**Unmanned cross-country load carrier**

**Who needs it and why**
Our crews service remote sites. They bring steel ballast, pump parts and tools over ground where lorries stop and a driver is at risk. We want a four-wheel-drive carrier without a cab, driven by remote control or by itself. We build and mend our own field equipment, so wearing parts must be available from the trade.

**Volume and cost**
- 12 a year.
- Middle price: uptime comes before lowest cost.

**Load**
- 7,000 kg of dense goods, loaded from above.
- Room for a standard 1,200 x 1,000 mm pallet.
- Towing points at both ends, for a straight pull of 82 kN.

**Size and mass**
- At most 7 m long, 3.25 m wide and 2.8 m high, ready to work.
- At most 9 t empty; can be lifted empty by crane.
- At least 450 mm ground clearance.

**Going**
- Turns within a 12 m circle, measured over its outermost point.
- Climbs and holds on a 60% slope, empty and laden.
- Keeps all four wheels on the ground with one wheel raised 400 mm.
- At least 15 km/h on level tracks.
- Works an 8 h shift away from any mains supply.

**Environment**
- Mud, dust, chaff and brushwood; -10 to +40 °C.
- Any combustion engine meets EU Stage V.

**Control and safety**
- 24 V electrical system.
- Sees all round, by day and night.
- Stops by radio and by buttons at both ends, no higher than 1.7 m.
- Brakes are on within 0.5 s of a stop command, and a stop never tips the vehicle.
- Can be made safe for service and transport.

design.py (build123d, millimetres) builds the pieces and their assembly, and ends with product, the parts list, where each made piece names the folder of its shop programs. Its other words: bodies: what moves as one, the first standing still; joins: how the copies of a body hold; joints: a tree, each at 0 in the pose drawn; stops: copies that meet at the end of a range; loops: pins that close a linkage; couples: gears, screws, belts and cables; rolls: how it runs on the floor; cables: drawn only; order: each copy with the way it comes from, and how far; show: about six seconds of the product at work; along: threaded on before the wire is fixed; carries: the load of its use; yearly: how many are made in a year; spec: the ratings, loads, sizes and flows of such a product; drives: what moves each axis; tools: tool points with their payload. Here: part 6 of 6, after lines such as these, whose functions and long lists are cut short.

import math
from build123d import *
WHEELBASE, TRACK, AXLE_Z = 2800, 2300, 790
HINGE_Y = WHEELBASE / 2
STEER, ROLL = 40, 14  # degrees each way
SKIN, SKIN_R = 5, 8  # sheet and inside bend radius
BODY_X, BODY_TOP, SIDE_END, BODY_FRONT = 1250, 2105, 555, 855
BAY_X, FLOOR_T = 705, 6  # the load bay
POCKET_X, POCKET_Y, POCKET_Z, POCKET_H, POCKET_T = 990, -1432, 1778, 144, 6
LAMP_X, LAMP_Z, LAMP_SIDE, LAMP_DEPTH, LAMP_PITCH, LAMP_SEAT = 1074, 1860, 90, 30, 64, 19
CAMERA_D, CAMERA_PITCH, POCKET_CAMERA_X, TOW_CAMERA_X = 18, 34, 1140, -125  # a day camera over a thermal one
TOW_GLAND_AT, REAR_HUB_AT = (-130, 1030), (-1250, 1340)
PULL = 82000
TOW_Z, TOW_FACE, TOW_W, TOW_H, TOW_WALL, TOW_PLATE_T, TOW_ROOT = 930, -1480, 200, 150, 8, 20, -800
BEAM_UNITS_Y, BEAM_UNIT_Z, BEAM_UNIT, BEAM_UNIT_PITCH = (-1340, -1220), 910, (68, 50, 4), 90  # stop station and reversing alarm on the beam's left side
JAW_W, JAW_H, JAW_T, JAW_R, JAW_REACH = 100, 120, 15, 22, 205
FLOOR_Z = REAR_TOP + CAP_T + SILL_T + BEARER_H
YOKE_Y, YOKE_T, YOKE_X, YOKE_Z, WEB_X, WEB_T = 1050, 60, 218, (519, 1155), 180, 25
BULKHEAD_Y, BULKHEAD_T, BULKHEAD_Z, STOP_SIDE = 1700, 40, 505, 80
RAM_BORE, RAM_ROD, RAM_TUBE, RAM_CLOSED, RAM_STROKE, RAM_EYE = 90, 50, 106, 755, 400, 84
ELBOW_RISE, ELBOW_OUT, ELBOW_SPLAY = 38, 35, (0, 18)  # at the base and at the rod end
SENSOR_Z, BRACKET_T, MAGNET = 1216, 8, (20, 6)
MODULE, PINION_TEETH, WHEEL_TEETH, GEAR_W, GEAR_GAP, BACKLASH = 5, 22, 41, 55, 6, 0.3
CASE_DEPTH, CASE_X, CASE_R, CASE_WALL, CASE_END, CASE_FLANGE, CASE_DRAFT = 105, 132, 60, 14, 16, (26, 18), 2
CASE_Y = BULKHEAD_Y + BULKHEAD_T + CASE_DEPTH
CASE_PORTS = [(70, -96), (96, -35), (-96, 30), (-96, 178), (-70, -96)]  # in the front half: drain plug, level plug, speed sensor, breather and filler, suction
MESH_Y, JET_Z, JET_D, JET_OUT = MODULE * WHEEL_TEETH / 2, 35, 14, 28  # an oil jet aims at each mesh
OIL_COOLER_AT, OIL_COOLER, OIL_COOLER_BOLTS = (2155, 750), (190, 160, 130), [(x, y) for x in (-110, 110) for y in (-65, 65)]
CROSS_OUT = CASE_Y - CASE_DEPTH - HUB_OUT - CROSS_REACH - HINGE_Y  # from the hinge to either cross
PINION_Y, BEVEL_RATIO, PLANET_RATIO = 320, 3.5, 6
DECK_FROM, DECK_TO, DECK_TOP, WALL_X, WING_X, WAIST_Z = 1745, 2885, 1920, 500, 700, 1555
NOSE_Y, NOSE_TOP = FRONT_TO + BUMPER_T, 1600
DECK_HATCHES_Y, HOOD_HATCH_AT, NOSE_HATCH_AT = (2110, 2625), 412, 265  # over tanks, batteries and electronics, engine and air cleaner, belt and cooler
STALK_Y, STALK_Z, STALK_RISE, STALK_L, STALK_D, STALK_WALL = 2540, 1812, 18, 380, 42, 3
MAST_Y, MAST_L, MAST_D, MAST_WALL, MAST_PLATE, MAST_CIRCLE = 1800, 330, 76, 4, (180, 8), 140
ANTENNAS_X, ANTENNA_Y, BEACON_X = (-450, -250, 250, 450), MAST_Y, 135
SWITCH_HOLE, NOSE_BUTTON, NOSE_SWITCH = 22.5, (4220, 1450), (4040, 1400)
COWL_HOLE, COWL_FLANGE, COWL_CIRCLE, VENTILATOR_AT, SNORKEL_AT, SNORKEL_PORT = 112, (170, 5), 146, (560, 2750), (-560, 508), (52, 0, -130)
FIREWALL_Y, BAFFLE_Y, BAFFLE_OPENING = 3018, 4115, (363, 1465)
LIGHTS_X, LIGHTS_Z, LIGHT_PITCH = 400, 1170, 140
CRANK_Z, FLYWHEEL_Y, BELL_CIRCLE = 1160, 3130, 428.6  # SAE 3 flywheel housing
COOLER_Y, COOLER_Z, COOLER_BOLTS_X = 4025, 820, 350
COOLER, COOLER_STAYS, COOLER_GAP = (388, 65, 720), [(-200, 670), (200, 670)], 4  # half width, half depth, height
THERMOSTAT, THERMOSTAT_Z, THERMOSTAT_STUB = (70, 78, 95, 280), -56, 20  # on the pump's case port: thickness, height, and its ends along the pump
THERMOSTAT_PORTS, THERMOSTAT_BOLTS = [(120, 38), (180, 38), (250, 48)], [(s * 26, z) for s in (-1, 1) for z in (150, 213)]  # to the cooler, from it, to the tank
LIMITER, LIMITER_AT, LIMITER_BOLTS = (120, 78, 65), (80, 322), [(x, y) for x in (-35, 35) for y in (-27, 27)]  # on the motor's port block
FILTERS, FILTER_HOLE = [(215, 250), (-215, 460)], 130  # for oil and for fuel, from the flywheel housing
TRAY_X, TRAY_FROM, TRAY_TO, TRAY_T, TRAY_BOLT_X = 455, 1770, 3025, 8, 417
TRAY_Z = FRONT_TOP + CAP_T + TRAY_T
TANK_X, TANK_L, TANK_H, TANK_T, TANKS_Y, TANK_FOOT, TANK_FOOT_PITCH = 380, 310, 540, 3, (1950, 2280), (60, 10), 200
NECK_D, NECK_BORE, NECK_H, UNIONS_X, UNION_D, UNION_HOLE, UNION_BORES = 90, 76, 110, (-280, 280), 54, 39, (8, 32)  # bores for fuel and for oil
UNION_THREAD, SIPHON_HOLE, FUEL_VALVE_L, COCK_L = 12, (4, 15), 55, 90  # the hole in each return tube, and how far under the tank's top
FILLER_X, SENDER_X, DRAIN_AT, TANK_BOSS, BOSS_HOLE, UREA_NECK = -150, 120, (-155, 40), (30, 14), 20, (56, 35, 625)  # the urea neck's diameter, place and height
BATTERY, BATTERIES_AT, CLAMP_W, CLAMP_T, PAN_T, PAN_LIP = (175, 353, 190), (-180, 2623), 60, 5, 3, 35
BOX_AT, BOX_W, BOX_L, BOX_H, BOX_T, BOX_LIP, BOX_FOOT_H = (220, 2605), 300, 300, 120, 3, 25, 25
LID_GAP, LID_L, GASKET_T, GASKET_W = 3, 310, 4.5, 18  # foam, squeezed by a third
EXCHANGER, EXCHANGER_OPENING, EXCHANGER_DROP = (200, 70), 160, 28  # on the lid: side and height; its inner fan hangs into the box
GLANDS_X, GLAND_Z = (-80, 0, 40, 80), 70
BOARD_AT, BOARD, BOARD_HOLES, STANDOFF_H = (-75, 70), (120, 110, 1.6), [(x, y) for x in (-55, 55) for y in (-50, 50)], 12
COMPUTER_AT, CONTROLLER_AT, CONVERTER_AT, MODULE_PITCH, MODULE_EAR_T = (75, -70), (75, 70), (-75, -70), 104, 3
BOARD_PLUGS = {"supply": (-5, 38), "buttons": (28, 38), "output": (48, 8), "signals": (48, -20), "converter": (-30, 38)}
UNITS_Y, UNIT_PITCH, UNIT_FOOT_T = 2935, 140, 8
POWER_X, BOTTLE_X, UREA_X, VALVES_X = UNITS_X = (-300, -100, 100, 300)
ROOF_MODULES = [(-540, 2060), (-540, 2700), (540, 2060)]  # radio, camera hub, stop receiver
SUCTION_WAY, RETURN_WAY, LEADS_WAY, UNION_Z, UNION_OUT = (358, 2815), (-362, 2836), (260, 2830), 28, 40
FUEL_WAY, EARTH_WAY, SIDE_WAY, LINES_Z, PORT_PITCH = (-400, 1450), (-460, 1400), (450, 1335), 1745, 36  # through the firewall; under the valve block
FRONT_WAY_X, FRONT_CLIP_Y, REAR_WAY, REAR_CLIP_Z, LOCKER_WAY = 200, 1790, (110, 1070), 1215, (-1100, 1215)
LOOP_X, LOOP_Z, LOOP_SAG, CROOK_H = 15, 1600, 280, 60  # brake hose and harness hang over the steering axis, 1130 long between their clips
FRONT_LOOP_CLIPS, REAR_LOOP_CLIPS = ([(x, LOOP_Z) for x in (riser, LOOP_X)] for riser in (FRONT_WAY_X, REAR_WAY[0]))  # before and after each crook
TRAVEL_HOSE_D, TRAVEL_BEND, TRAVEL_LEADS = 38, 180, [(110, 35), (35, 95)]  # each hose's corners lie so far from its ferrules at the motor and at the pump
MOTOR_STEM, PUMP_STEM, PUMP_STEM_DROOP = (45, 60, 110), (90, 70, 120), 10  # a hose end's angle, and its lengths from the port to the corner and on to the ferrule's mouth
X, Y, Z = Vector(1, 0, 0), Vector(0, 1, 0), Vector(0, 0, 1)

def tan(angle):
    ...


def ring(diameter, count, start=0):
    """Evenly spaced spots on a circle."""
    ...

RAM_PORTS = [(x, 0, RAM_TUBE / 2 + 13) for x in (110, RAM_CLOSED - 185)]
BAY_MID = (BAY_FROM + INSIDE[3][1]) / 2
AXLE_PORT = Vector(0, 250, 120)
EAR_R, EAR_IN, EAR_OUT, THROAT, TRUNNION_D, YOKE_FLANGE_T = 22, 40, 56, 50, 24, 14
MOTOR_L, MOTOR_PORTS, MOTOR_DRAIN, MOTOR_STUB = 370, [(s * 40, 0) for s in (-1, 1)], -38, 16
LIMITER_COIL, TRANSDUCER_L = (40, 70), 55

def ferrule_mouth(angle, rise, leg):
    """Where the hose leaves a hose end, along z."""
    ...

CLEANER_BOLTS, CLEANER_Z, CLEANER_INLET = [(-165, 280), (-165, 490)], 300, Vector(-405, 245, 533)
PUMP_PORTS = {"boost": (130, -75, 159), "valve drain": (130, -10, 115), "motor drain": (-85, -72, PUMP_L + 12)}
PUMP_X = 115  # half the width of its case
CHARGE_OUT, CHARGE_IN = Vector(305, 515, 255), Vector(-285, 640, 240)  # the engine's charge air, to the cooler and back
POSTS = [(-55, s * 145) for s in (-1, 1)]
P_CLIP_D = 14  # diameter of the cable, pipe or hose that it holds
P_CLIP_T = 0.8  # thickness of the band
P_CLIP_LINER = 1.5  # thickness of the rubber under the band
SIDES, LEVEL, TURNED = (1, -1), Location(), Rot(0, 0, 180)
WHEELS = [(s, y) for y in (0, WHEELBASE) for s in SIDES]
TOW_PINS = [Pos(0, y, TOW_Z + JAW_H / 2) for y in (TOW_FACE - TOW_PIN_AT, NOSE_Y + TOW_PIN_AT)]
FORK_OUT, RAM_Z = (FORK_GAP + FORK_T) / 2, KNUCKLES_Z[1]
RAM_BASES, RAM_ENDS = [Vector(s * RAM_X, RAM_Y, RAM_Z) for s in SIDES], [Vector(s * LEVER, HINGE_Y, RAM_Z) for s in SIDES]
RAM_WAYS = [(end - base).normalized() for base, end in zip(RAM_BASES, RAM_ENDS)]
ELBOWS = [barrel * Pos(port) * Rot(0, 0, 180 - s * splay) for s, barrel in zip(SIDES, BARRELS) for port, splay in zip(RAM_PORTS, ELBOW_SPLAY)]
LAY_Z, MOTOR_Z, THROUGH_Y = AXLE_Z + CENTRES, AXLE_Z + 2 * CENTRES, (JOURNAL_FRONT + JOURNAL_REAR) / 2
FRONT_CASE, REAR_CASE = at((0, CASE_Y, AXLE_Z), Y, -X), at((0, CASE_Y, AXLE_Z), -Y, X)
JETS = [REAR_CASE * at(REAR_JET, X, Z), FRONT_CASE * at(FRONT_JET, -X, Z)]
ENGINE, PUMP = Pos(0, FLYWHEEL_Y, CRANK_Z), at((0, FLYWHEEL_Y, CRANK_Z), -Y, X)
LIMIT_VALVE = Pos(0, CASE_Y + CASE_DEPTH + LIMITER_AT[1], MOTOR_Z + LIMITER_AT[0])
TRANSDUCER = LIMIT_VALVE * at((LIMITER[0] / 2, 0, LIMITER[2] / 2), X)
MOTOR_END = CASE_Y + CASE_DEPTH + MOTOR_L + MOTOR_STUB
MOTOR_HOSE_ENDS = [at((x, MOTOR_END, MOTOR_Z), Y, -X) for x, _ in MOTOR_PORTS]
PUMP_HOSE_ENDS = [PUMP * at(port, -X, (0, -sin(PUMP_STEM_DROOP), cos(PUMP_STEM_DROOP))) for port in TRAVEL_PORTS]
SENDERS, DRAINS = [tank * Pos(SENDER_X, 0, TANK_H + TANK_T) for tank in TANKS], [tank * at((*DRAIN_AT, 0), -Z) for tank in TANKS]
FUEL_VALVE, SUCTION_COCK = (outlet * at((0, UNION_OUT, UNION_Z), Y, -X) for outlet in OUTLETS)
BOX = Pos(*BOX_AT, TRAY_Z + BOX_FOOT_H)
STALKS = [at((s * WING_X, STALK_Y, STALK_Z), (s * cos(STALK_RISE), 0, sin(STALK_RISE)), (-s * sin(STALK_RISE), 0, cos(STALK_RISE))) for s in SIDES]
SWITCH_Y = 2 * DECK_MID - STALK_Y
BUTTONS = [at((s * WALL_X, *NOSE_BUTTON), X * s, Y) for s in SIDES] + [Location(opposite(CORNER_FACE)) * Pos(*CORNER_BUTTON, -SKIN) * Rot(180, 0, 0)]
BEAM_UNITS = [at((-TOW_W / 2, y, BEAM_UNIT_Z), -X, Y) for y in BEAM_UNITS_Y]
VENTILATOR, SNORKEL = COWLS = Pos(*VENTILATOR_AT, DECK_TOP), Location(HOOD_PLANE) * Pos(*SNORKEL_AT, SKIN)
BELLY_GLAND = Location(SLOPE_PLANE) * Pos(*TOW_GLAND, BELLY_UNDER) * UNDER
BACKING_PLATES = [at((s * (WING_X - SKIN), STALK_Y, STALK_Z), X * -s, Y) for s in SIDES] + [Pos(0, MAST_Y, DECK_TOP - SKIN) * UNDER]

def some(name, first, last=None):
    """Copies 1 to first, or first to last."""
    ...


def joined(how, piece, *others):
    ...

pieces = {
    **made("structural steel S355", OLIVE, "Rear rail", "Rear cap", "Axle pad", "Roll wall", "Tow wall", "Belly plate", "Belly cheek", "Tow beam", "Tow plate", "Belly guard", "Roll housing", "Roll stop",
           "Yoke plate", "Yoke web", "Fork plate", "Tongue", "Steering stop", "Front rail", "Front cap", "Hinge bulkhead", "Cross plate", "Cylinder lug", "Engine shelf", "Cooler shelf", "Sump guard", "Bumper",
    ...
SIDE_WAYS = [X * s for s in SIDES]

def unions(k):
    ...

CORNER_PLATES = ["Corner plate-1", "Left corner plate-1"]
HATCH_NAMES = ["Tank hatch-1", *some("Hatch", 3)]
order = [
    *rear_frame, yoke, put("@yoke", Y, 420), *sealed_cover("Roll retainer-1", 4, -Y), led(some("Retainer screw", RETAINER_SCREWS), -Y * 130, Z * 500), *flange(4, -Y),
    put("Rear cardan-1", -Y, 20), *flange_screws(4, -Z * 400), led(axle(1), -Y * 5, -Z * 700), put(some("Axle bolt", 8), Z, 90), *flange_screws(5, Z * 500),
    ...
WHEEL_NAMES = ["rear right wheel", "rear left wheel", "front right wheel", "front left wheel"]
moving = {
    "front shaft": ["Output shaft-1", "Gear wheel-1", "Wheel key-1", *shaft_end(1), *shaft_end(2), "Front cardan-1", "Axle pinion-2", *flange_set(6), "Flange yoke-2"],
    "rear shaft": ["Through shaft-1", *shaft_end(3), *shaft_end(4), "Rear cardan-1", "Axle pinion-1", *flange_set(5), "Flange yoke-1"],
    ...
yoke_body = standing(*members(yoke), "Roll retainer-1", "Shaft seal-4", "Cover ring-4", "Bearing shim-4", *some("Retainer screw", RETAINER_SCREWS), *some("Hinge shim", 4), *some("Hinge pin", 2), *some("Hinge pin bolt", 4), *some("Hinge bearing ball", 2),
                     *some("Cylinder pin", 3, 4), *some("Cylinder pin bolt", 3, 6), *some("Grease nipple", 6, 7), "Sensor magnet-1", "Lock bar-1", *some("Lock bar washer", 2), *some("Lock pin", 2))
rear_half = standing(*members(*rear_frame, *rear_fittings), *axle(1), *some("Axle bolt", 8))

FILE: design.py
welds = [  # MAG fillet welds; the shells' outer corners are filled and ground flush
    *[join for k in (1, 2) for join in (
        *joined("weld", f"Rear rail-{k}", *some("Roll wall", 2), *some("Axle wall", 2), "Tow wall-1", "Belly plate-1", f"Rear cap-{k}"),
        *joined("weld", f"Notch flange-{k}", f"Rear rail-{k}", f"Axle pad-{k}", *some("Axle wall", 2)), *joined("weld", f"Notch flange-{k + 2}", f"Front rail-{k}", f"Axle pad-{k + 2}"),
        *joined("weld", "Belly plate-1", f"Belly cheek-{k}", f"Carrier nut-{k}"), *joined("weld", f"Roll wall-{k}", "Roll housing-1", *some("Roll stop", 2)),
        *joined("weld", f"Yoke web-{k}", "Yoke plate-1", "Yoke front-1", "Fork plate-2", "Fork plate-3"), *joined("weld", "Yoke front-1", f"Fork plate-{k + 1}"),
        *[join for spacer in some("Fork spacer", 2 * k - 1, 2 * k) for join in joined("weld", spacer, "Yoke plate-1", *some("Fork plate", 2 * k - 1, 2 * k))],
        *joined("weld", "Hinge bulkhead-1", f"Tongue-{k}", f"Steering stop-{k}", f"Lock lug-{k}", f"Front rail-{k}", f"Front cap-{k}"),
        *joined("weld", f"Front rail-{k}", "Cross plate-1", *some("Cylinder lug", 2 * k - 1, 2 * k), f"Engine shelf-{k}", "Cooler shelf-1", "Bumper-1", "Bumper rib-1", f"Frame baffle-{k}", "Sump guard-1", f"Front cap-{k}"),
        *joined("weld", f"Jaw neck-{k}", f"Jaw flange-{k}", f"Tow jaw-{k}"), *joined("weld", f"Tow pin-{k}", f"Pin handle-{k}"),
        *joined("weld", f"Tank trough-{k}", *some("Tank wall", 2 * k - 1, 2 * k), *some("Tank foot", 2 * k - 1, 2 * k), f"Tank boss-{k + 2}"),
        *joined("weld", f"Tank top-{k}", f"Tank trough-{k}", *some("Tank wall", 2 * k - 1, 2 * k), f"Tank filler-{k}", f"Tank boss-{k}", *unions(k)),
        *joined("weld", f"Rear sill-{k}", *some("Cross tube", 5)),
        *joined("weld", f"Bay wall-{k}", "Load floor-1", "Tail floor-1", "Bay bulkhead-1", "Slope plate-1", "Tail plate-1", "Front wall-1", *some("Cross tube", 6, 9), f"Side deck-{k}"),
        *joined("weld", ("Right liner-1", "Left liner-1")[k - 1], f"Bay wall-{k}", f"Side plate-{k}", f"Body rib-{k}", f"Body rib-{k + 2}", "Front wall-1"),
        *joined("weld", f"Side plate-{k}", CORNER_PLATES[k - 1], "Front wall-1", "Slope plate-1", f"Side deck-{k}"),
        *joined("weld", CORNER_PLATES[k - 1], "Tail plate-1", "Slope plate-1", f"Pocket lid-{k}", f"Pocket lid-{k + 2}", f"Side deck-{k}"), *joined("weld", f"Lamp pocket-{k}", f"Pocket lid-{k}", f"Pocket lid-{k + 2}"),
        *joined("weld", f"Deck side-{k}", "Deck wall-1", f"Front sill-{k}", f"Hood wall-{k}", f"Hood shoulder-{k}", "Deck brow-1", "Deck roof-1", f"Stalk-{k}", f"Backing plate-{k}"),
        *[join for rib in some("Lift rib", 4 * k - 3, 4 * k) for join in joined("weld", rib, "Deck roof-1", f"Deck side-{k}", f"Front sill-{k}")],
        *joined("weld", f"Hood wall-{k}", f"Front sill-{k}", f"Hood facet-{k}", f"Hood corner-{k}", f"Grille post-{k}", "Nose roof-1", "Firewall-1", "Cooler baffle-1"),
        *joined("weld", f"Hood shoulder-{k}", f"Hood facet-{k}", f"Hood corner-{k}", "Hood roof-1", "Firewall-1"))],
    *joined("weld", "Cross plate-1", *some("Cylinder lug", 4)), *joined("weld", "Bumper-1", "Bumper rib-1"), *joined("weld", "Bulkhead rib-1", "Hinge bulkhead-1", *some("Front rail", 2)),
    *joined("weld", "Tow beam-1", "Tow wall-1", "Belly plate-1", "Tow plate-1"), *joined("weld", "Yoke plate-1", *some("Fork plate", 4)),
    *joined("weld", "Load floor-1", *some("Cross tube", 2, 5), *some("Lifting eye", 7, 8), "Front wall-1", "Pallet stop-1", *some("Wall upright", 4), *some("Lashing eye", 4)),
    *joined("weld", "Front wall-1", *some("Wall upright", 4), *some("Lashing eye", 3, 4)), *joined("weld", "Cross tube-7", *some("Wall upright", 4)),
    *joined("weld", "Bay bulkhead-1", *some("Lashing eye", 2)), *joined("weld", "Pallet stop-1", *some("Bay wall", 2)), *joined("weld", "Slope plate-1", "Tail plate-1"),
    *joined("weld", "Tail floor-1", *some("Cross tube", 2), *some("Lifting eye", 5, 6), "Tail plate-1"), *joined("weld", "Bay bulkhead-1", "Load floor-1", "Tail floor-1", *some("Cross tube", 8, 9)),
    *joined("weld", "Deck roof-1", "Deck wall-1", "Deck brow-1", *some("Lifting eye", 4), "Mast-1", "Backing plate-3", *some("Hatch nut", 12)), *joined("weld", "Mast-1", "Mast plate-1"),
    *joined("weld", "Hood roof-1", "Deck brow-1", "Nose roof-1", *some("Hatch nut", 13, 18)), *joined("weld", "Nose roof-1", "Cooler baffle-1", *some("Hatch nut", 19, 24))]
presses = [  # the taper bearings' cups slide in their H7 bores, and the shims under the covers set them
    *joined("press", "Roll housing-1", *some("Roll bush", 2), *some("Bush dowel", 2)), *joined("press", "Rear case-1", *some("Case dowel", 2)), *joined("press", "Electronics box-1", *some("Clinch nut", 6), *some("Standoff", 4), *some("Lid standoff", 4)),
    *joined("press", "Box lid-1", *some("Clinch nut", 7, 10)), *joined("press", "Output shaft-1", "Gear wheel-1", *some("Bearing cone", 2)), *joined("press", "Layshaft-1", "Gear wheel-2", *some("Bearing cone", 5, 6)),
    *joined("press", "Through shaft-1", *some("Bearing cone", 3, 4)), *joined("press", "Motor shaft-1", "Motor pinion-1"),
    *[[f"Tongue-{k}", f"Hinge bearing ring-{k}", "press"] for k in (1, 2)], *[[seat, f"Shaft seal-{k}", "press"] for k, seat in enumerate([*some("Seal cover", 3), "Roll retainer-1"], 1)]]

glues = [  # adhesive, self-adhesive foam, and the locking compound on the end bolts
    ["Hinge pin-2", "Sensor magnet-1", "glue"], ["Box lid-1", "Lid gasket-1", "glue"], *joined("glue", "Battery clamp-1", *some("Battery pad", 2)),
    ["Cooler baffle-1", "Cooler seal-1", "glue"], *[[name, f"Hatch seal-{k}", "glue"] for k, name in enumerate(HATCH_NAMES, 1)],
    *joined("glue", "Output shaft-1", *some("End bolt", 2)), *joined("glue", "Through shaft-1", *some("End bolt", 3, 4)), ["Motor shaft-1", "End bolt-5", "glue"], ["Pump shaft-1", "End bolt-6", "glue"]]


def hinge(name, on, point, axis, moves=None, **more):
    return {"name": name, "type": "hinge", "on": on, "moves": moves or name, "at": list(point), "axis": list(axis), **more}


def geared(follows, drive, ratio, *between, **more):
    return {"follows": follows, "drive": drive, "ratio": ratio, "between": list(between), **more}


def cable(diameter, *route, finish="black rubber", body="front", radius=None):
    """A hose or cable round its corners, each bent to that radius or a good three diameters. A name in the route gives the body that carries the corners after it."""
    stops = []
    for item in route:
        if isinstance(item, str):
            body = item
        else:
            stops.append((body, Vector(item)))
    ways = [(b - a).normalized() for (_, a), (_, b) in zip(stops, stops[1:])]
    through = [(*stops[0], ways[0])]
    for (body, corner), before, after in zip(stops[1:], ways, ways[1:]):
        reach = (radius or 3.2 * diameter) * tan(before.get_angle(after) / 2)
        through += [(body, corner - before * reach, before), (body, corner + after * reach, after)] if reach > 0.5 else [(body, corner, after)]
    through.append((*stops[-1], ways[-1]))
    return {"d": diameter, "finish": finish, "through": [[body, [round(v, 1) for v in point], [round(v, 3) for v in way]] for body, point, way in through]}


def below(x, across, along, z):
    """Down from a socket under the power box or the valve block."""
    return [(x + across, UNITS_Y + along, TRAY_Z), (x + across, UNITS_Y + along, z)]


def wall_crook(side, y, spots):
    """Up a wall through one clip, over, and down through the next."""
    rising, falling = ([(side * x, y, z), (side * x, y, z + CROOK_H)] for x, z in spots)
    return [*rising, *falling[::-1]]

def over_the_hinge(side, front_route, rear_route):
    """Clipped under the tray and up the deck wall, then in a slack loop to the rear body's front wall, and down it into the frame.
    Only the clip at each end holds the loop: it hangs free over the steering axis, and rises and falls with steer and roll."""
    x, rear_x, lift = side * FRONT_WAY_X, side * REAR_WAY[0], P_CLIP_D / 2 + P_CLIP_LINER + P_CLIP_T
    z, front_y, rear_y = TRAY_Z - TRAY_T - lift, DECK_FROM - lift, BODY_FRONT + lift
    ahead = cable(P_CLIP_D, *front_route, (x, 2560, z), (x, FRONT_CLIP_Y, z), *[(x, BULKHEAD_Y - 20, z + up) for up in (0, 100)], (x, front_y, LOOP_Z - 100), *wall_crook(side, front_y, FRONT_LOOP_CLIPS))
    behind = cable(P_CLIP_D, *wall_crook(side, rear_y, REAR_LOOP_CLIPS)[::-1], (rear_x, rear_y, REAR_CLIP_Z), (rear_x, rear_y, REAR_WAY[1]), *rear_route, body="rear")
    belly = ["yoke", [side * LOOP_X, HINGE_Y, LOOP_Z - LOOP_SAG], list(-Y)]
    return {**ahead, "through": [*ahead["through"], belly, *behind["through"]]}


def valve_port(across, along, z):
    """Straight down from one of the nine ports under the valve block."""
    return below(VALVES_X, across * PORT_PITCH, along * (PORT_PITCH + 2), z)


def travel_hose(k):
    """Straight out of the ferrule at the motor, and straight into the one at the pump."""
    start, end = MOTOR_HOSE_ENDS[k] * ferrule_mouth(*MOTOR_STEM), PUMP_HOSE_ENDS[k] * ferrule_mouth(*PUMP_STEM)
    corners = [mouth * Pos(0, 0, lead) for mouth, lead in zip((start, end), TRAVEL_LEADS[k])]
    return cable(TRAVEL_HOSE_D, *[place.position for place in (start, *corners, end)], radius=TRAVEL_BEND)


def steering_hose(k, *route):
    """On over the cross plate, and straight into its elbow."""
    return cable(17, *route, ("right barrel", "left barrel")[k // 2], *[(ELBOWS[k] * Pos(out, 0, ELBOW_RISE)).position for out in ((110, 240)[k % 2], ELBOW_OUT)])


def down_the_side(side, across, lift):
    """Through the firewall, along the hood's wall and through the cooler's baffle."""
    return [(side * SIDE_WAY[0] + across, y, SIDE_WAY[1] + lift) for y in (FIREWALL_Y - 50, BAFFLE_Y + 45)]


def to_nose_button(side):
    y, z = NOSE_BUTTON[0] - 8, NOSE_BUTTON[1]
    return [*down_the_side(side, 9 * side, 0), (side * 400, 4168, z), (side * 400, y, z), (side * NOSE_CONTACTS_X, y, z)]


def from_rear_hub(side, along, lift, out):
    y, z = REAR_HUB_AT[0] + along, REAR_HUB_AT[1] + lift
    return [(side * (BAY_X + SKIN + 45), y, z), (side * out, y, z)]


def in_locker(side):
    """From a rear hub to its lamp and its two cameras."""
    level = POCKET_Z + POCKET_H / 2
    ends = [(-25, LAMP_X, POCKET_Y, level), *[(along, POCKET_CAMERA_X, POCKET_Y + 45, level + s * CAMERA_PITCH / 2) for along, s in ((-10, -1), (5, 1))]]
    return [cable(6, *from_rear_hub(side, along, 40, x), (side * x, REAR_HUB_AT[0] + along, z), (side * x, y, z), body="rear") for along, x, y, z in ends]


def from_tow_beam(k, *route, **more):
    """Up through the gland in the belly plate, and under the floor to the left rear hub."""
    (x, y), lift = ring(10, 3, 270)[-k], 9 * k - 9
    gland = [(BELLY_GLAND * Pos(x, y, out)).position for out in (55, -80)]
    return cable(6, *route, *gland, *[(-x, LOCKER_WAY[0] - 12, LOCKER_WAY[1] + lift) for x in (300, 790 + 12 * k)], *from_rear_hub(-1, 35, lift + 5, 790 + 12 * k)[::-1], body="rear", **more)


def bypass_port(k):
    return (PUMP * Pos(-PUMP_X - THERMOSTAT[0] - THERMOSTAT_STUB, THERMOSTAT_Z, THERMOSTAT_PORTS[k][0])).position


def pump_port(name):
    return (PUMP * Pos(*PUMP_PORTS[name])).position


def on_engine(point):
    return (ENGINE * Pos(point)).position


def sensor_lead(across, lift, y):
    """From the controller through the third gland and down through the tray."""
    x, z = GLAND_X[2] + 3.5 * across, GLANDS_Z + 3.5 * lift
    return [(x, CONTROLLER_Y, z), (x, y, z), (x, y, UNDER_TRAY)]


def to_the_roof_hub(*route):
    return cable(6, *route, (ROOF_MODULES[1][0] + 55, *route[-1][1:]))


def stalk_line(k):
    """From the side camera down its tube and through the gland."""
    return [(STALKS[k] * Pos(0, 0, STALK_L)).position, STALKS[k].position, (BACKING_PLATES[k] * Pos(0, 0, 70)).position]


HOSE_Z, POST_Z = TRAY_Z + TANK_FOOT[1] + TANK_H + TANK_T + UNION_Z, TRAY_Z + PAN_T + BATTERY[2] + 18
FUEL_Y, OIL_Y = (y + UNION_OUT for y in TANKS_Y)
BOX_Z, WALL_Y, UNIT_Y, UNDER_TRAY = TRAY_Z + BOX_FOOT_H, BOX_AT[1] + BOX_L / 2, UNITS_Y - 70, TRAY_Z - TRAY_T - 18
GLAND_X, GLANDS_Z, PLUG_Z = [BOX_AT[0] + x for x in GLANDS_X], BOX_Z + GLAND_Z, BOX_Z + STANDOFF_H + BOARD[2]
POSTS_X, POSTS_Y = ([middle + s * out for s in (-1, 1)] for middle, out in zip(BATTERIES_AT, (BATTERY[0] / 2 - POSTS[1][0], POSTS[1][1])))
PLUGS = {name: Vector(BOX_AT[0] + BOARD_AT[0] + x, BOX_AT[1] + BOARD_AT[1] + y, PLUG_Z) for name, (x, y) in BOARD_PLUGS.items()}
ROOF_Z, COOLER_BACK, RED, YELLOW = DECK_TOP - 27, COOLER_Y - COOLER[1], "red rubber", "yellow rubber"
CONTROLLER_Y, HATCH_BAR_Y, NOSE_CONTACTS_X, MODE_LAMP_X = BOX_AT[1] + CONTROLLER_AT[1] + 43, sum(DECK_HATCHES_Y) / 2, WALL_X - SKIN - 44, WING_X - 45
POWER_LEFT, POWER_RIGHT, POWER_TOP, SENDER_Z = POWER_X - 54, POWER_X + 54, TRAY_Z + 200, SENDERS[0].position.Z + TANK_BOSS[1] + 18
RADIO_AT, HUB_AT, RECEIVER_AT = ROOF_MODULES
LANE_Z, OIL_COOLER_Y, SUCTION = RAM_Z + RAM_PORTS[0][2] + ELBOW_RISE, OIL_COOLER_AT[0] - OIL_COOLER[0] / 2, FRONT_CASE * Pos(*CASE_PORTS[4], CASE_DEPTH + JET_OUT)
FUEL_FILTER, JET_ENDS = on_engine((*FILTERS[1], 170)), [(jet * Pos(0, 0, JET_OUT)).position for jet in JETS]

# Rails. 24 V on two wires from two 100 Ah batteries and the 100 A alternator, through the contactor and fuses of the power box; the key switch closes the contactor,
# and the lockable isolator is in the minus lead:
#   starter, 400 A for seconds, 70 mm2 out and back; engine control and fuel valve, 15 A; lamps, beacon, horn and alarm, 4 A; the brakes' stage valve, 0.6 A; urea pump, 2 A; gear oil cooler, 6 A; ventilator, 1 A; electronics box, 15 A.
# In the electronics box the converter gives a clean 24 V, 6 A, to the heat exchanger's fans, the computer and the vehicle controller's logic, which so stay on after a stop,
#   and through the trunk to the hubs, cameras, lidar and radio.
# The stop board's two relays feed only the vehicle controller's outputs, 24 V, 5.4 A. Each relay has a watchdog of its own, which needs the controller's heartbeat,
#   and a loop of its own, on the plus side of one coil and the minus side of the other, so that a short between the loops drops both.
#   Both loops run, out and back in one cable, through the stop receiver and all four buttons: one on each side of the nose, one on the left rear corner, one beside the rear tow pin.
#   The receiver has its own antenna, and opens when it loses the operator's transmitter. The watchdogs read both loops and both contacts, and refuse to start if one has stuck.
# With the relays open the limit valve falls to 40 bar, the pump swings to neutral, the steering locks, the springs close the brakes in 0.3 s, the engine stops and the fuel valve shuts.
#   That is the brakes' first stage, in which the valve block keeps back part of their release pressure. The rest bleeds off in 3 s through the stage valve, which is open without current.
#   The power box holds that valve shut together with the reversing alarm, until the speed sensor reads standstill.
# The vehicle controller's eight 3 A outputs run in one cable to the valve block, which passes them on:
#   two steering coils, brake release and differential lock, 1.2 A each; two pump coils, the motor's coil and the limit valve, 0.6 A each.
# Pressure sensor, 40 mA, angle sensor and speed sensor, 20 mA each, have cables of their own to the controller's inputs.
# A fourth carries CAN and the engine's run signal to the power box, which switches starter, lamps and warnings and passes both on to the engine control, and CAN to the level senders.
#   The run signal holds the fuel valve open by way of the extinguisher's switch, so a fire shuts it too.
# Beacon and mode lamps show green under remote control and flash amber when it drives itself. The horn sounds 3 s before the engine starts and before it moves off;
#   alarm and reversing lights are on while it backs.
# The power box's terminals gather lamps, alarm, stop loops and camera network into the one harness that crosses the hinge to the rear hubs.
# Oil. The gear pump's 65 l/min pass the valve block, boost the closed travel circuit at 25 bar, flush the pump's case, and return through the cooler.
#   Under 50 C the bypass valve sends them straight to the tank through 32 mm of bore, which keeps the cases under 1 bar at -10 C.
#   The transfer box has its own oil, low enough not to churn: the cooling unit draws it from the sump and sprays it on both meshes.
# Plugs, the fittings of the other hoses, abrasion and heat sleeves, the sealant in the firewall's grommets and the ties every 300 mm are left out
cables = [
    # Travel circuit: 420 bar, 270 l/min in compact spiral hose DN25, ISO 18752, whose least bend is R165; and the motor's drain
    travel_hose(0), travel_hose(1),
    cable(16, (0, MOTOR_END, MOTOR_Z + MOTOR_DRAIN), (0, 2520, MOTOR_Z + MOTOR_DRAIN), pump_port("motor drain") - Y * 90, pump_port("motor drain")),
    # Tank, cock, gear pump, valve block, piston pump, bypass valve, cooler, bypass valve, tank; and the valve block's drain
    cable(42, (UNIONS_X[1], OIL_Y + COCK_L, HOSE_Z), (UNIONS_X[1], 2450, HOSE_Z), (*SUCTION_WAY, HOSE_Z), (*SUCTION_WAY, 1140), (130, 2650, 1150), (62, 2650, 1150)),
    cable(24, (0, 2650, 1075), (0, 2650, 992), (270, 2650, 1008), *valve_port(1, 1, 1012)[::-1]),
    cable(24, *valve_port(-1, 1, pump_port("boost").Z), pump_port("boost")),
    cable(28, bypass_port(0), (-405, bypass_port(0).Y, 1085), (-405, 3800, 1085), (-365, 3880, 1085), (-365, COOLER_BACK, 1085)),
    cable(28, (-365, COOLER_BACK, 1150), (-365, 3880, 1150), (-400, 3800, 1150), (-400, 3080, 1150), (-400, bypass_port(1).Y, 1115), bypass_port(1)),
    cable(42, bypass_port(2), (*RETURN_WAY, bypass_port(2).Z), (*RETURN_WAY, HOSE_Z), (UNIONS_X[0], 2450, HOSE_Z), (UNIONS_X[0], OIL_Y, HOSE_Z)),
    cable(12, *valve_port(0, 1, 1205), pump_port("valve drain") + X * 165, pump_port("valve drain")),
    # Steering cylinders, in 10 mm bores
    steering_hose(0, *valve_port(0, -1, 1085), (315, 2640, 1085), (330, 2510, LANE_Z)),
    steering_hose(1, *valve_port(1, -1, 1085), (355, 2640, 1085), (375, 2510, LANE_Z)),
    steering_hose(2, *valve_port(-1, -1, 1085), (270, 2640, 1085), (270, 2490, LANE_Z), (-330, 2490, LANE_Z)),
    steering_hose(3, *valve_port(0, 0, 1058), (225, 2640, 1058), (200, 2530, LANE_Z + 20), (-375, 2530, LANE_Z + 20), (-375, 2300, LANE_Z)),
    # To each axle a twin hose, for the brakes and the differential lock, drawn as one
    cable(14, *valve_port(1, 0, 1052), (340, 2550, 1052), (0, 2550, 985), Vector(0, WHEELBASE - AXLE_PORT.Y, AXLE_Z + AXLE_PORT.Z)),
    over_the_hinge(1, [*valve_port(-1, 0, 1180), (FRONT_WAY_X, 2880, 1180), (FRONT_WAY_X, 2760, 1240)], [(REAR_WAY[0], 600, REAR_WAY[1]), (0, AXLE_PORT.Y, REAR_WAY[1]), AXLE_PORT + Z * AXLE_Z]),
    # Transfer box: from the sump to the cooling unit, and on to the two jets
    cable(18, SUCTION.position, SUCTION.position + Y * 60, (200, 2035, 694), (240, 1960, 694), (350, 1960, 694), (350, OIL_COOLER_Y, 694)),
    *[cable(10, end, end + X * 60, (x, 1960, 800), (x, OIL_COOLER_Y, 800)) for end, x in zip(JET_ENDS, (380, 340))],
    # Fuel, on the side away from the exhaust
    cable(12, (UNIONS_X[1], FUEL_Y + FUEL_VALVE_L, HOSE_Z), (UNIONS_X[1], 2090, HOSE_Z), (-405, 2090, HOSE_Z), (-410, 2480, HOSE_Z), (FUEL_WAY[0], 2940, FUEL_WAY[1] + 8), (FUEL_WAY[0], 3080, FUEL_WAY[1] + 8),
          (-385, FUEL_FILTER.Y, FUEL_FILTER.Z), FUEL_FILTER - X * 47.5),
    cable(12, (UNIONS_X[0], FUEL_Y, HOSE_Z), (UNIONS_X[0], 2050, HOSE_Z), (-425, 2050, HOSE_Z), (-425, 2480, HOSE_Z - 40), (FUEL_WAY[0], 2940, FUEL_WAY[1] - 8), (FUEL_WAY[0], 3080, FUEL_WAY[1] - 8),
          (-385, 3500, 1325), (-170, 3500, 1325)),
    # Water, air, charge air, exhaust, urea and the extinguisher's detector tube
    cable(38, (-140, 3770, 1490), (-330, 3770, 1490), (-330, COOLER_BACK, 1490)),
    cable(38, (170, 3770, 1220), (335, 3770, 1220), (335, COOLER_BACK, 1220)),
    cable(80, (SNORKEL * Pos(SNORKEL_PORT)).position, on_engine(CLEANER_INLET)),
    cable(60, (-285, 3700, 1570), (-285, 3895, 1570), (240, 3895, 1480), (240, 3630, 1470)),
    cable(50, on_engine(CHARGE_OUT), (CHARGE_OUT.X, COOLER_BACK, CRANK_Z + CHARGE_OUT.Z)),
    cable(50, (-320, COOLER_BACK, 1400), (-320, 3910, 1400), on_engine(CHARGE_IN) + Y * 50, on_engine(CHARGE_IN)),
    cable(64, (240, 3430, 1470), (240, 3290, 1470), finish="stainless steel"),
    cable(8, (UREA_X, UNITS_Y + 75, LINES_Z), (UREA_X, 3160, LINES_Z), (UREA_X, 3160, 1640)),
    cable(6, (BOTTLE_X, UNITS_Y + 24, LINES_Z), (BOTTLE_X, 3450, LINES_Z), (-50, 3600, 1690), (-50, 3600, 1630), finish=RED),
    # Batteries in series: plus to the power box, minus there by way of the isolator
    cable(14, (POSTS_X[0], POSTS_Y[0], POST_Z), (POSTS_X[0], POSTS_Y[0], POST_Z + 50), (POSTS_X[1], POSTS_Y[0], POST_Z + 50), (POSTS_X[1], POSTS_Y[0], POST_Z), finish=RED),
    cable(14, (POSTS_X[1], POSTS_Y[1], POST_Z), (POSTS_X[1], POSTS_Y[1], POST_Z + 60), (-200, 2835, POST_Z + 60), (-280, UNITS_Y - 45, POST_Z + 60), (-280, UNITS_Y - 45, POWER_TOP), finish=RED),
    cable(14, (POSTS_X[0], POSTS_Y[1], POST_Z), (POSTS_X[0], POSTS_Y[1], POST_Z + 60), (EARTH_WAY[0], POSTS_Y[1], POST_Z + 60), *[(EARTH_WAY[0], y, EARTH_WAY[1] + 8) for y in (2940, NOSE_SWITCH[0] - 32)]),
    cable(14, *[(EARTH_WAY[0], y, EARTH_WAY[1] - 8) for y in (NOSE_SWITCH[0] - 32, 2900)], (POWER_LEFT, 2900, EARTH_WAY[1] - 8)),
    # From the power box: key switch, starter, earth, alternator, engine control, urea pump, the brakes' stage valve, gear oil cooler, ventilator, level senders and fuel valve, extinguisher's switch, lamps
    cable(6, (POWER_X + 35, UNITS_Y - 10, POWER_TOP), (POWER_X + 35, UNITS_Y - 10, 1600), (-170, 2846, 1600), (420, 2846, 1600), (440, 2900, SIDE_WAY[1] + 8), (440, 3960, SIDE_WAY[1] + 8),
          (410, 3960, NOSE_SWITCH[1]), (410, *NOSE_SWITCH), (NOSE_CONTACTS_X, *NOSE_SWITCH)),
    cable(14, *below(POWER_X, 0, 40, 1205), (-335, 3400, 1200), (-270, 3400, 1190), finish=RED),
    cable(14, *below(POWER_X, 25, 40, 1150), (-270, 3200, 1150), (-225, 3200, 1150)),
    cable(10, *below(POWER_X, -20, 40, 1235), (-345, 3450, 1240), (-345, 3690, 1280), (-295, 3690, 1280), finish=RED),
    cable(10, *below(POWER_X, 44, 15, 1250), (-256, 3060, 1250), (-275, 3330, 1310), (-170, 3330, 1310)),
    cable(6, (POWER_RIGHT, UNITS_Y + 60, 1340), (-190, UNITS_Y + 60, 1340), (-150, UNITS_Y + 70, 1340), (-20, UNITS_Y + 70, 1340), (10, UNITS_Y + 55, 1340), (UREA_X - 54, UNITS_Y + 55, 1340)),
    cable(6, *[(x, UNITS_Y - back, 1330) for x, back in ((POWER_RIGHT, 50), (-190, 50), (-150, 90), (170, 90), (210, 50), (VALVES_X - 54, 50))]),
    cable(7, *below(POWER_X, -10, -45, 1255), (-310, 2400, 1255), (-150, 2360, 1190), (-120, 2360, 960), (370, 2290, 900), (370, 2290, 790), (370, OIL_COOLER_Y + OIL_COOLER[0], 790)),
    cable(6, (POWER_X + 15, UNITS_Y - 10, POWER_TOP), (POWER_X + 15, UNITS_Y - 10, 1640), (-170, 2846, 1640), (440, 2846, 1640), (*VENTILATOR_AT, 1790), (*VENTILATOR_AT, DECK_TOP - 45)),
    cable(5, (POWER_X - 5, UNITS_Y - 10, POWER_TOP), (POWER_X - 5, UNITS_Y - 10, 1680), (-250, 2500, 1780), (SENDER_X, 2470, SENDER_Z), (SENDER_X, TANKS_Y[1] + 13, SENDER_Z)),
    cable(5, (SENDER_X, TANKS_Y[1] - 13, SENDER_Z), (SENDER_X, 2090, SENDER_Z + 14), (SENDER_X, TANKS_Y[0] + 13, SENDER_Z)),
    cable(5, (SENDER_X + 13, TANKS_Y[0], SENDER_Z), (165, TANKS_Y[0], SENDER_Z), *[(FUEL_VALVE * Pos(out, 0, 23)).position for out in (95, 60)]),
    cable(5, (POWER_X + 35, UNITS_Y + 30, POWER_TOP), (POWER_X + 35, UNITS_Y + 30, LINES_Z), (BOTTLE_X - 70, UNITS_Y, LINES_Z), (BOTTLE_X - 24, UNITS_Y, LINES_Z)),
    cable(7, (POWER_LEFT, UNITS_Y + 33, SIDE_WAY[1] - 8), *down_the_side(-1, 6, -8), (-375, 4185, 1310), (-375, 4195, 1230), (-LIGHTS_X - 4, 4235, LIGHTS_Z), (-LIGHTS_X - 4, NOSE_Y, LIGHTS_Z)),
    cable(7, (4 - LIGHTS_X, NOSE_Y, LIGHTS_Z), (4 - LIGHTS_X, 4225, LIGHTS_Z), (0, 4200, LIGHTS_Z - 30), (LIGHTS_X, 4210, LIGHTS_Z), (LIGHTS_X, NOSE_Y, LIGHTS_Z)),
    # From the power box to the left mode lamp, and to the right one and on to the beacon
    cable(6, (-MODE_LAMP_X, SWITCH_Y, STALK_Z), (-460, SWITCH_Y, STALK_Z), (-460, 2400, 1730), (-460, 2780, 1650), (-440, 2900, 1620), (POWER_X - 35, UNITS_Y + 20, 1580), (POWER_X - 35, UNITS_Y + 20, POWER_TOP)),
    cable(6, (POWER_X + 15, UNITS_Y - 30, POWER_TOP), (POWER_X + 15, UNITS_Y - 30, 1570), (-170, 2846, 1570), (0, 2780, 1570), (430, 2560, 1700), (450, SWITCH_Y + 4, STALK_Z), (MODE_LAMP_X, SWITCH_Y + 4, STALK_Z)),
    cable(6, (MODE_LAMP_X, SWITCH_Y - 4, STALK_Z), (590, SWITCH_Y - 4, STALK_Z), (430, 1960, 1830), (400, 1885, 1872), (BEACON_X + 30, 1875, 1872), (BEACON_X, ANTENNA_Y, 1868), (BEACON_X, ANTENNA_Y, DECK_TOP - 25)),
    # The harness to the left rear hub, and on to the right one; from them lamps, cameras, the corner's stop button, and the stop station, whose box passes two cores on to the alarm
    over_the_hinge(-1, [*below(POWER_X, 30, -40, 1238), (-FRONT_WAY_X, 2760, 1250)],
                   [(-REAR_WAY[0], -400, REAR_WAY[1]), (-270, -700, 1000), (-270, -900, 1000), *[(-x, LOCKER_WAY[0], LOCKER_WAY[1] - 8) for x in (300, 850)], *from_rear_hub(-1, 20, -30, 850)[::-1]]),
    cable(10, *from_rear_hub(-1, -25, -30, 900), *[(x, LOCKER_WAY[0], LOCKER_WAY[1] + 8) for x in (-900, 900)], *from_rear_hub(1, -25, -30, 900)[::-1], body="rear"),
    *in_locker(1), *in_locker(-1),
    cable(6, *from_rear_hub(-1, -40, 15, 1040), *[(BUTTONS[2] * Pos(0, 0, -SKIN - depth)).position for depth in (110, 44)], finish=YELLOW, body="rear"),
    from_tow_beam(2, *[(TOW_CAMERA_X, TOW_FACE + y, TOW_Z + CAMERA_PITCH / 2) for y in (45, 60)], (TOW_CAMERA_X, TOW_FACE + 90, 985)),
    from_tow_beam(1, *[(TOW_CAMERA_X, TOW_FACE + y, TOW_Z - CAMERA_PITCH / 2) for y in (45, 70)], (TOW_CAMERA_X - 10, TOW_FACE + 100, 970)),
    from_tow_beam(0, (BEAM_UNITS[0] * Pos(10, -BEAM_UNIT[0] / 2, 30)).position, finish=YELLOW),
    cable(6, *[(unit * Pos(s * BEAM_UNIT[0] / 2, -22, 30)).position for unit, s in zip(BEAM_UNITS, SIDES)], body="rear"),
    # Electronics box: supply, controller outputs, CAN, stop loops and trunk through the glands; then the leads inside
    cable(10, (POWER_RIGHT, UNITS_Y - 50, GLANDS_Z), (-190, UNITS_Y - 50, GLANDS_Z), (-150, 2835, GLANDS_Z), (GLAND_X[0], 2835, GLANDS_Z), (GLAND_X[0], PLUGS["supply"].Y, GLANDS_Z), PLUGS["supply"]),
    cable(16, (GLAND_X[3], CONTROLLER_Y, GLANDS_Z), (GLAND_X[3], WALL_Y, GLANDS_Z), (GLAND_X[3], UNIT_Y, GLANDS_Z)),
    cable(6, (GLAND_X[2] - 3.5, CONTROLLER_Y, GLANDS_Z + 3.5), (GLAND_X[2] - 3.5, 2852, GLANDS_Z + 3.5), (-170, 2852, 1410), (-200, 2905, 1410), (POWER_RIGHT, 2905, 1410)),
    cable(6, (RECEIVER_AT[0] - 30, RECEIVER_AT[1] + 43, ROOF_Z), (RECEIVER_AT[0] - 30, 2420, ROOF_Z - 20), (460, 2846, 1720), (GLAND_X[1] + 50, 2846, 1680), (GLAND_X[1] - 4, 2822, 1560), (GLAND_X[1] - 4, 2822, GLANDS_Z),
          (GLAND_X[1] - 4, WALL_Y - 20, GLANDS_Z), PLUGS["buttons"] + Z * (GLANDS_Z - PLUG_Z), PLUGS["buttons"], finish=YELLOW),
    cable(8, (HUB_AT[0], HUB_AT[1] + 43, ROOF_Z), (HUB_AT[0], 2780, ROOF_Z), (HUB_AT[0], 2868, 1780), (-320, 2868, 1760), (GLAND_X[1] + 4, 2834, 1700), (GLAND_X[1] + 4, 2834, GLANDS_Z), (GLAND_X[1] + 4, WALL_Y - 40, GLANDS_Z),
          (BOX_AT[0] - 12, BOX_AT[1], GLANDS_Z), (BOX_AT[0] - 12, BOX_AT[1] + COMPUTER_AT[1], BOX_Z + 50), (BOX_AT[0] + 20, BOX_AT[1] + COMPUTER_AT[1], BOX_Z + 50)),
    *[cable(5, PLUGS[name], PLUGS[name] + Z * rise, (BOX_AT[0] + 20, PLUGS[name].Y, PLUG_Z + rise)) for name, rise in (("output", 35), ("signals", 68))],
    cable(5, PLUGS["converter"], PLUGS["converter"] + Z * 45, (PLUGS["converter"].X, BOX_AT[1] + CONVERTER_AT[1], PLUG_Z + 45), (PLUGS["converter"].X, BOX_AT[1] + CONVERTER_AT[1], BOX_Z + BOX_T + 35)),
    cable(5, (BOX_AT[0] - 20, BOX_AT[1] - 90, BOX_Z + 20), (BOX_AT[0] + 20, BOX_AT[1] - 90, BOX_Z + 20)),
    cable(5, (BOX_AT[0] - 20, BOX_AT[1] - 45, BOX_Z + 25), (BOX_AT[0], BOX_AT[1] - 45, BOX_Z + 25), (BOX_AT[0], BOX_AT[1] + 38, BOX_Z + 25), (BOX_AT[0] + 20, BOX_AT[1] + 38, BOX_Z + 25)),
    cable(5, (GLAND_X[3], BOX_AT[1] + COMPUTER_AT[1] + 43, BOX_Z + 40), (GLAND_X[3], BOX_AT[1] + CONTROLLER_AT[1] - 43, BOX_Z + 40)),
    cable(5, *[(BOX * Pos(-60, -60, z)).position for z in (BOX_T + 35, BOX_H + LID_GAP + BOX_T - EXCHANGER_DROP)]),
    # The stop loops go on from the receiver: right nose, left nose, and by the power box to the rear
    cable(6, (*RECEIVER_AT, DECK_TOP - SKIN - 45), (*RECEIVER_AT, 1780), (480, 2200, 1760), (480, 2400, 1760), (482, 2800, 1560), (482, 2880, SIDE_WAY[1]), *to_nose_button(1), finish=YELLOW),
    cable(6, *[(s * NOSE_CONTACTS_X, NOSE_BUTTON[0] + 8, NOSE_BUTTON[1]) for s in SIDES], finish=YELLOW),
    cable(6, (POWER_LEFT, UNITS_Y, SIDE_WAY[1]), (-SIDE_WAY[0] - 9, UNITS_Y, SIDE_WAY[1]), *to_nose_button(-1), finish=YELLOW),
    # From the valve block: pump coils, motor coil and on to the limit valve; from the controller: pressure sensor, speed sensor and angle sensor
    cable(6, *valve_port(-0.5, 0.5, 1130), (160, UNITS_Y + 19, 1130)),
    cable(6, *valve_port(-0.5, -0.5, 1215), (175, 2916, 1245), (170, 2600, 1260), (170, 2440, 1256), (80, 2190, 1256), (0, 2190, 1256), (0, 2190, 1230)),
    cable(6, (-22.5, 2190, 1218), (-100, 2190, 1218), (LIMIT_VALVE * Pos(-100, -LIMITER_COIL[0] / 2, LIMITER[2] / 2)).position),
    cable(6, *sensor_lead(1, 1, 2840), (274, 2800, UNDER_TRAY), (256, 2760, UNDER_TRAY), (256, 2360, UNDER_TRAY), *[(TRANSDUCER * Pos(0, 0, out)).position for out in (195, TRANSDUCER_L)]),
    cable(6, *sensor_lead(1, -1, 2820), (238, 2780, UNDER_TRAY), (238, 2420, UNDER_TRAY), (205, 2330, 1200), (190, 2060, 900), (96, 2060, AXLE_Z + CASE_PORTS[2][1]), (96, CASE_Y + CASE_DEPTH + 30, AXLE_Z + CASE_PORTS[2][1])),
    cable(6, *sensor_lead(-1, -1, 2828), (222, 2800, UNDER_TRAY), (222, BULKHEAD_Y - 40, UNDER_TRAY), (120, 1560, 1200), (0, 1500, SENSOR_Z - 18), (0, HINGE_Y + 40, SENSOR_Z - 18)),
    # Under the roof, clear of the hatches: mast head, side cameras, front camera, rear hubs, radio and antennas
    to_the_roof_hub((0, MAST_Y, DECK_TOP + MAST_L + MAST_PLATE[1]), (0, MAST_Y, 1858), (-90, MAST_Y, 1858), (-180, 1830, 1890), (-462, 1850, 1890), (-462, HUB_AT[1] - 25, 1890)),
    to_the_roof_hub(*stalk_line(0), (520, HATCH_BAR_Y + 30, 1898), (440, HATCH_BAR_Y, 1910), (-380, HATCH_BAR_Y, 1910), (-445, HATCH_BAR_Y, 1898), (-445, HUB_AT[1], 1898)),
    cable(6, *stalk_line(1), (HUB_AT[0] - 30, HUB_AT[1], 1800), (HUB_AT[0] - 30, HUB_AT[1], DECK_TOP - SKIN - 45)),
    to_the_roof_hub((0, NOSE_Y, LIGHTS_Z), (0, 4225, LIGHTS_Z), (0, 4225, SIDE_WAY[1] + 8), (-420, 4225, SIDE_WAY[1] + 8), *down_the_side(-1, 4, 8)[::-1], (-446, 2850, SIDE_WAY[1] + 8), (-445, HUB_AT[1] + 25, 1500), (-445, HUB_AT[1] + 25, ROOF_Z)),
    cable(6, (HUB_AT[0] + 30, HUB_AT[1], DECK_TOP - SKIN - 45), (HUB_AT[0] + 30, HUB_AT[1], 1760), (POWER_X - 15, UNITS_Y + 45, 1700), (POWER_X - 15, UNITS_Y + 45, POWER_TOP)),
    cable(6, (RADIO_AT[0] + 30, RADIO_AT[1] + 43, ROOF_Z), (HUB_AT[0] + 30, HUB_AT[1] - 43, ROOF_Z)),
    *[cable(5, (x, ANTENNA_Y, DECK_TOP - 25), (x, ANTENNA_Y, 1870 - 9 * k), (x - 30, ANTENNA_Y + 35, 1870 - 9 * k), (RADIO_AT[0] + 40 - 12 * k, ANTENNA_Y + 50, 1870 - 9 * k), (RADIO_AT[0] + 40 - 12 * k, 1960, ROOF_Z),
            (RADIO_AT[0] + 40 - 12 * k, RADIO_AT[1] - 43, ROOF_Z)) for k, x in enumerate(ANTENNAS_X[:3])],
    cable(5, (ANTENNAS_X[3], ANTENNA_Y, DECK_TOP - 25), (ANTENNAS_X[3], ANTENNA_Y, 1865), (RECEIVER_AT[0] - 30, 1960, ROOF_Z), (RECEIVER_AT[0] - 30, RECEIVER_AT[1] - 43, ROOF_Z)),
]

REAR_CROSS, FRONT_CROSS = (0, HINGE_Y - CROSS_OUT, AXLE_Z), (0, HINGE_Y + CROSS_OUT, AXLE_Z)
STAGE = WHEEL_TEETH / PINION_TEETH

product = {
    "name": "Unmanned articulated 4x4 carrier",
    "yearly": 12,
    "pieces": pieces,
    "bodies": {"front": ["Front rail-1"], "yoke": yoke_body, "rear": rear_half, **moving},

    "joins": [*welds, *presses, *glues, *[[*pair_of, "snap"] for k in (1, 2) for pair_of in ((f"Tow pin-{k}", f"R-clip-{k}"), (f"Grease nipple-{k + 7}", f"Nipple cap-{k}"))]],
    "joints": [
        hinge("steer", "front", (0, HINGE_Y, AXLE_Z), -Z, "yoke", range=[-STEER, STEER]),
        hinge("frame roll", "yoke", (0, YOKE_Y, AXLE_Z), Y, "rear", range=[-ROLL, ROLL], holds_by="load"),
        *[hinge(name, "front" if y else "rear", (s * TRACK / 2, y, AXLE_Z), -X) for name, (s, y) in zip(WHEEL_NAMES, WHEELS)],
        hinge("rear differential", "rear", (0, 0, AXLE_Z), -X), hinge("front differential", "front", (0, WHEELBASE, AXLE_Z), -X),
        hinge("rear shaft", "yoke", (0, THROUGH_Y, AXLE_Z), -Y), hinge("front shaft", "front", (0, CASE_Y, AXLE_Z), -Y),
        hinge("layshaft", "front", (0, CASE_Y, LAY_Z), -Y), hinge("motor shaft", "front", (0, CASE_Y, MOTOR_Z), -Y), hinge("crankshaft", "front", (0, FLYWHEEL_Y, CRANK_Z), Y),
        *[hinge(f"{end} tow pin", end, pin.position, Z, slack=True) for end, pin in zip(("rear", "front"), TOW_PINS)],  # each also lifts out once its clip is off
        hinge("rear cross", "rear shaft", REAR_CROSS, X), hinge("sleeve", "rear cross", REAR_CROSS, Z),
        {"name": "spline", "type": "slide", "on": "sleeve", "moves": "stub", "at": list(FRONT_CROSS), "axis": [0, 1, 0], "range": [-25, 5]}, hinge("front cross", "stub", FRONT_CROSS, Z),
        *[joint for side, base, end, way in zip(("right", "left"), RAM_BASES, RAM_ENDS, RAM_WAYS) for joint in (
            hinge(f"{side} barrel", "front", base, Z),
            {"name": f"{side} rod", "type": "slide", "on": f"{side} barrel", "moves": f"{side} rod", "at": list(end), "axis": list(way), "range": [RAM_CLOSED - (end - base).length + k * RAM_STROKE for k in (0, 1)]})]],
    "stops": [*[{"joint": "frame roll", "at": -s * ROLL, "between": ["Yoke plate-1", f"Roll stop-{k}"]} for k, s in enumerate(SIDES, 1)],
              {"joint": "steer", "at": -STEER, "between": ["Fork plate-2", "Steering stop-1"]}, {"joint": "steer", "at": STEER, "between": ["Fork plate-2", "Steering stop-2"]}],
    "loops": [*[{"between": [f"{side} rod", "yoke"], "at": list(end), "axis": [0, 0, 1]} for side, end in zip(("right", "left"), RAM_ENDS)],
              *[{"between": ["front cross", "front shaft"], "at": list(Vector(FRONT_CROSS) + way * (EAR_IN + EAR_OUT) / 2), "axis": [1, 0, 0]} for way in SIDE_WAYS]],
    "couples": [
        geared("front differential", "front right wheel", PLANET_RATIO, "Differential-2", "Wheel shaft-3", unit=True),
        geared("front left wheel", "front differential", 1 / PLANET_RATIO, "Wheel shaft-4", "Differential-2", unit=True),
        geared("front shaft", "front differential", BEVEL_RATIO, "Axle pinion-2", "Differential-2", unit=True),
        geared("layshaft", "front shaft", -STAGE, "Layshaft-1", "Gear wheel-1"), geared("motor shaft", "layshaft", -STAGE, "Motor pinion-1", "Gear wheel-2"),
        geared("rear differential", "rear shaft", 1 / BEVEL_RATIO, "Differential-1", "Axle pinion-1", unit=True),
        *[geared(WHEEL_NAMES[k - 1], "rear differential", 1 / PLANET_RATIO, f"Wheel shaft-{k}", "Differential-1", unit=True) for k in (1, 2)]],
    "rolls": {"along": [0, 1, 0], "wheels": [[name, f"Tyre-{k}"] for k, name in enumerate(WHEEL_NAMES, 1)], "driven_by": "front right wheel"},
    # With 7 t filling the bay the front wheels would lift under 83 kN of forward pull or backward braking, and under 73 kN at full lock. Both load the forward line,
    # which the limit valve holds to 320 bar, 61 kN: that climbs 70% empty and 40% laden, and steeper slopes are taken backward. The controller allows 420 bar forward
    # only when pressure sensor and inertial sensor have weighed the vehicle under 10 t. In a safety stop the valve has no current, and leaves 3 kN to the 58 kN of the spring brakes' first stage.
    # Their second stage holds it laden on 70%. While it backs the limit valve is set to 240 bar, since the drive's losses then add to the braking.
    # Steering: 180 bar on one piston and one ring face, on 270 mm arms, gives 52 kN m in the middle and 35 at full lock.
    "drives": [{"joint": "front right wheel", "by": ["Drive motor-1", "Motor shaft-1"], "rated": 46000, "peak": 65000, "speed": 400, "brake": True},
               {"joint": "steer", "by": ["Cylinder barrel-1", "Cylinder rod-1"], "rated": 30000, "peak": 35000, "speed": 20, "brake": True},
               {"joint": "crankshaft", "by": ["Engine-1", "Crankshaft-1"], "rated": 434, "peak": 550, "speed": 13200}],
    "tools": [{"on": "Load floor-1", "at": [0, BAY_MID, FLOOR_Z + FLOOR_T], "payload_kg": 7000}],
    "carries": [{"on": ["Load floor-1"], "newtons": 68700}],
    "cables": cables,
    "order": order,
    "show": [{"move": {"front right wheel": wheel, "steer": steer, "crankshaft": 720 * k}, "seconds": seconds}
             for k, (wheel, steer, seconds) in enumerate(((180, 0, 2), (180, 35, 1.2), (180, -35, 1.6), (180, 0, 1), (360, 0, 1.5)), 1)],
    "spec": {"size": [None, 6190, None], "grams": 8000000, "volts": 24,
             "loads": [{"on": f"Tow pin-{k}", "newtons": PULL, "way": [0, way, 0], "at": list(pin.position - Z * JAW_H / 2)} for k, (pin, way) in enumerate(zip(TOW_PINS, (-1, 1)), 1)],
             "flows": [{"of": medium, "bar": 0.05, "in": [UNIONS_X[0], y - 5, HOSE_Z], "out": [UNIONS_X[1], y - 5, HOSE_Z], "bore": bore}  # through the vented tanks
                       for medium, y, bore in zip(("diesel", "oil"), (FUEL_Y, OIL_Y), UNION_BORES)]},
}
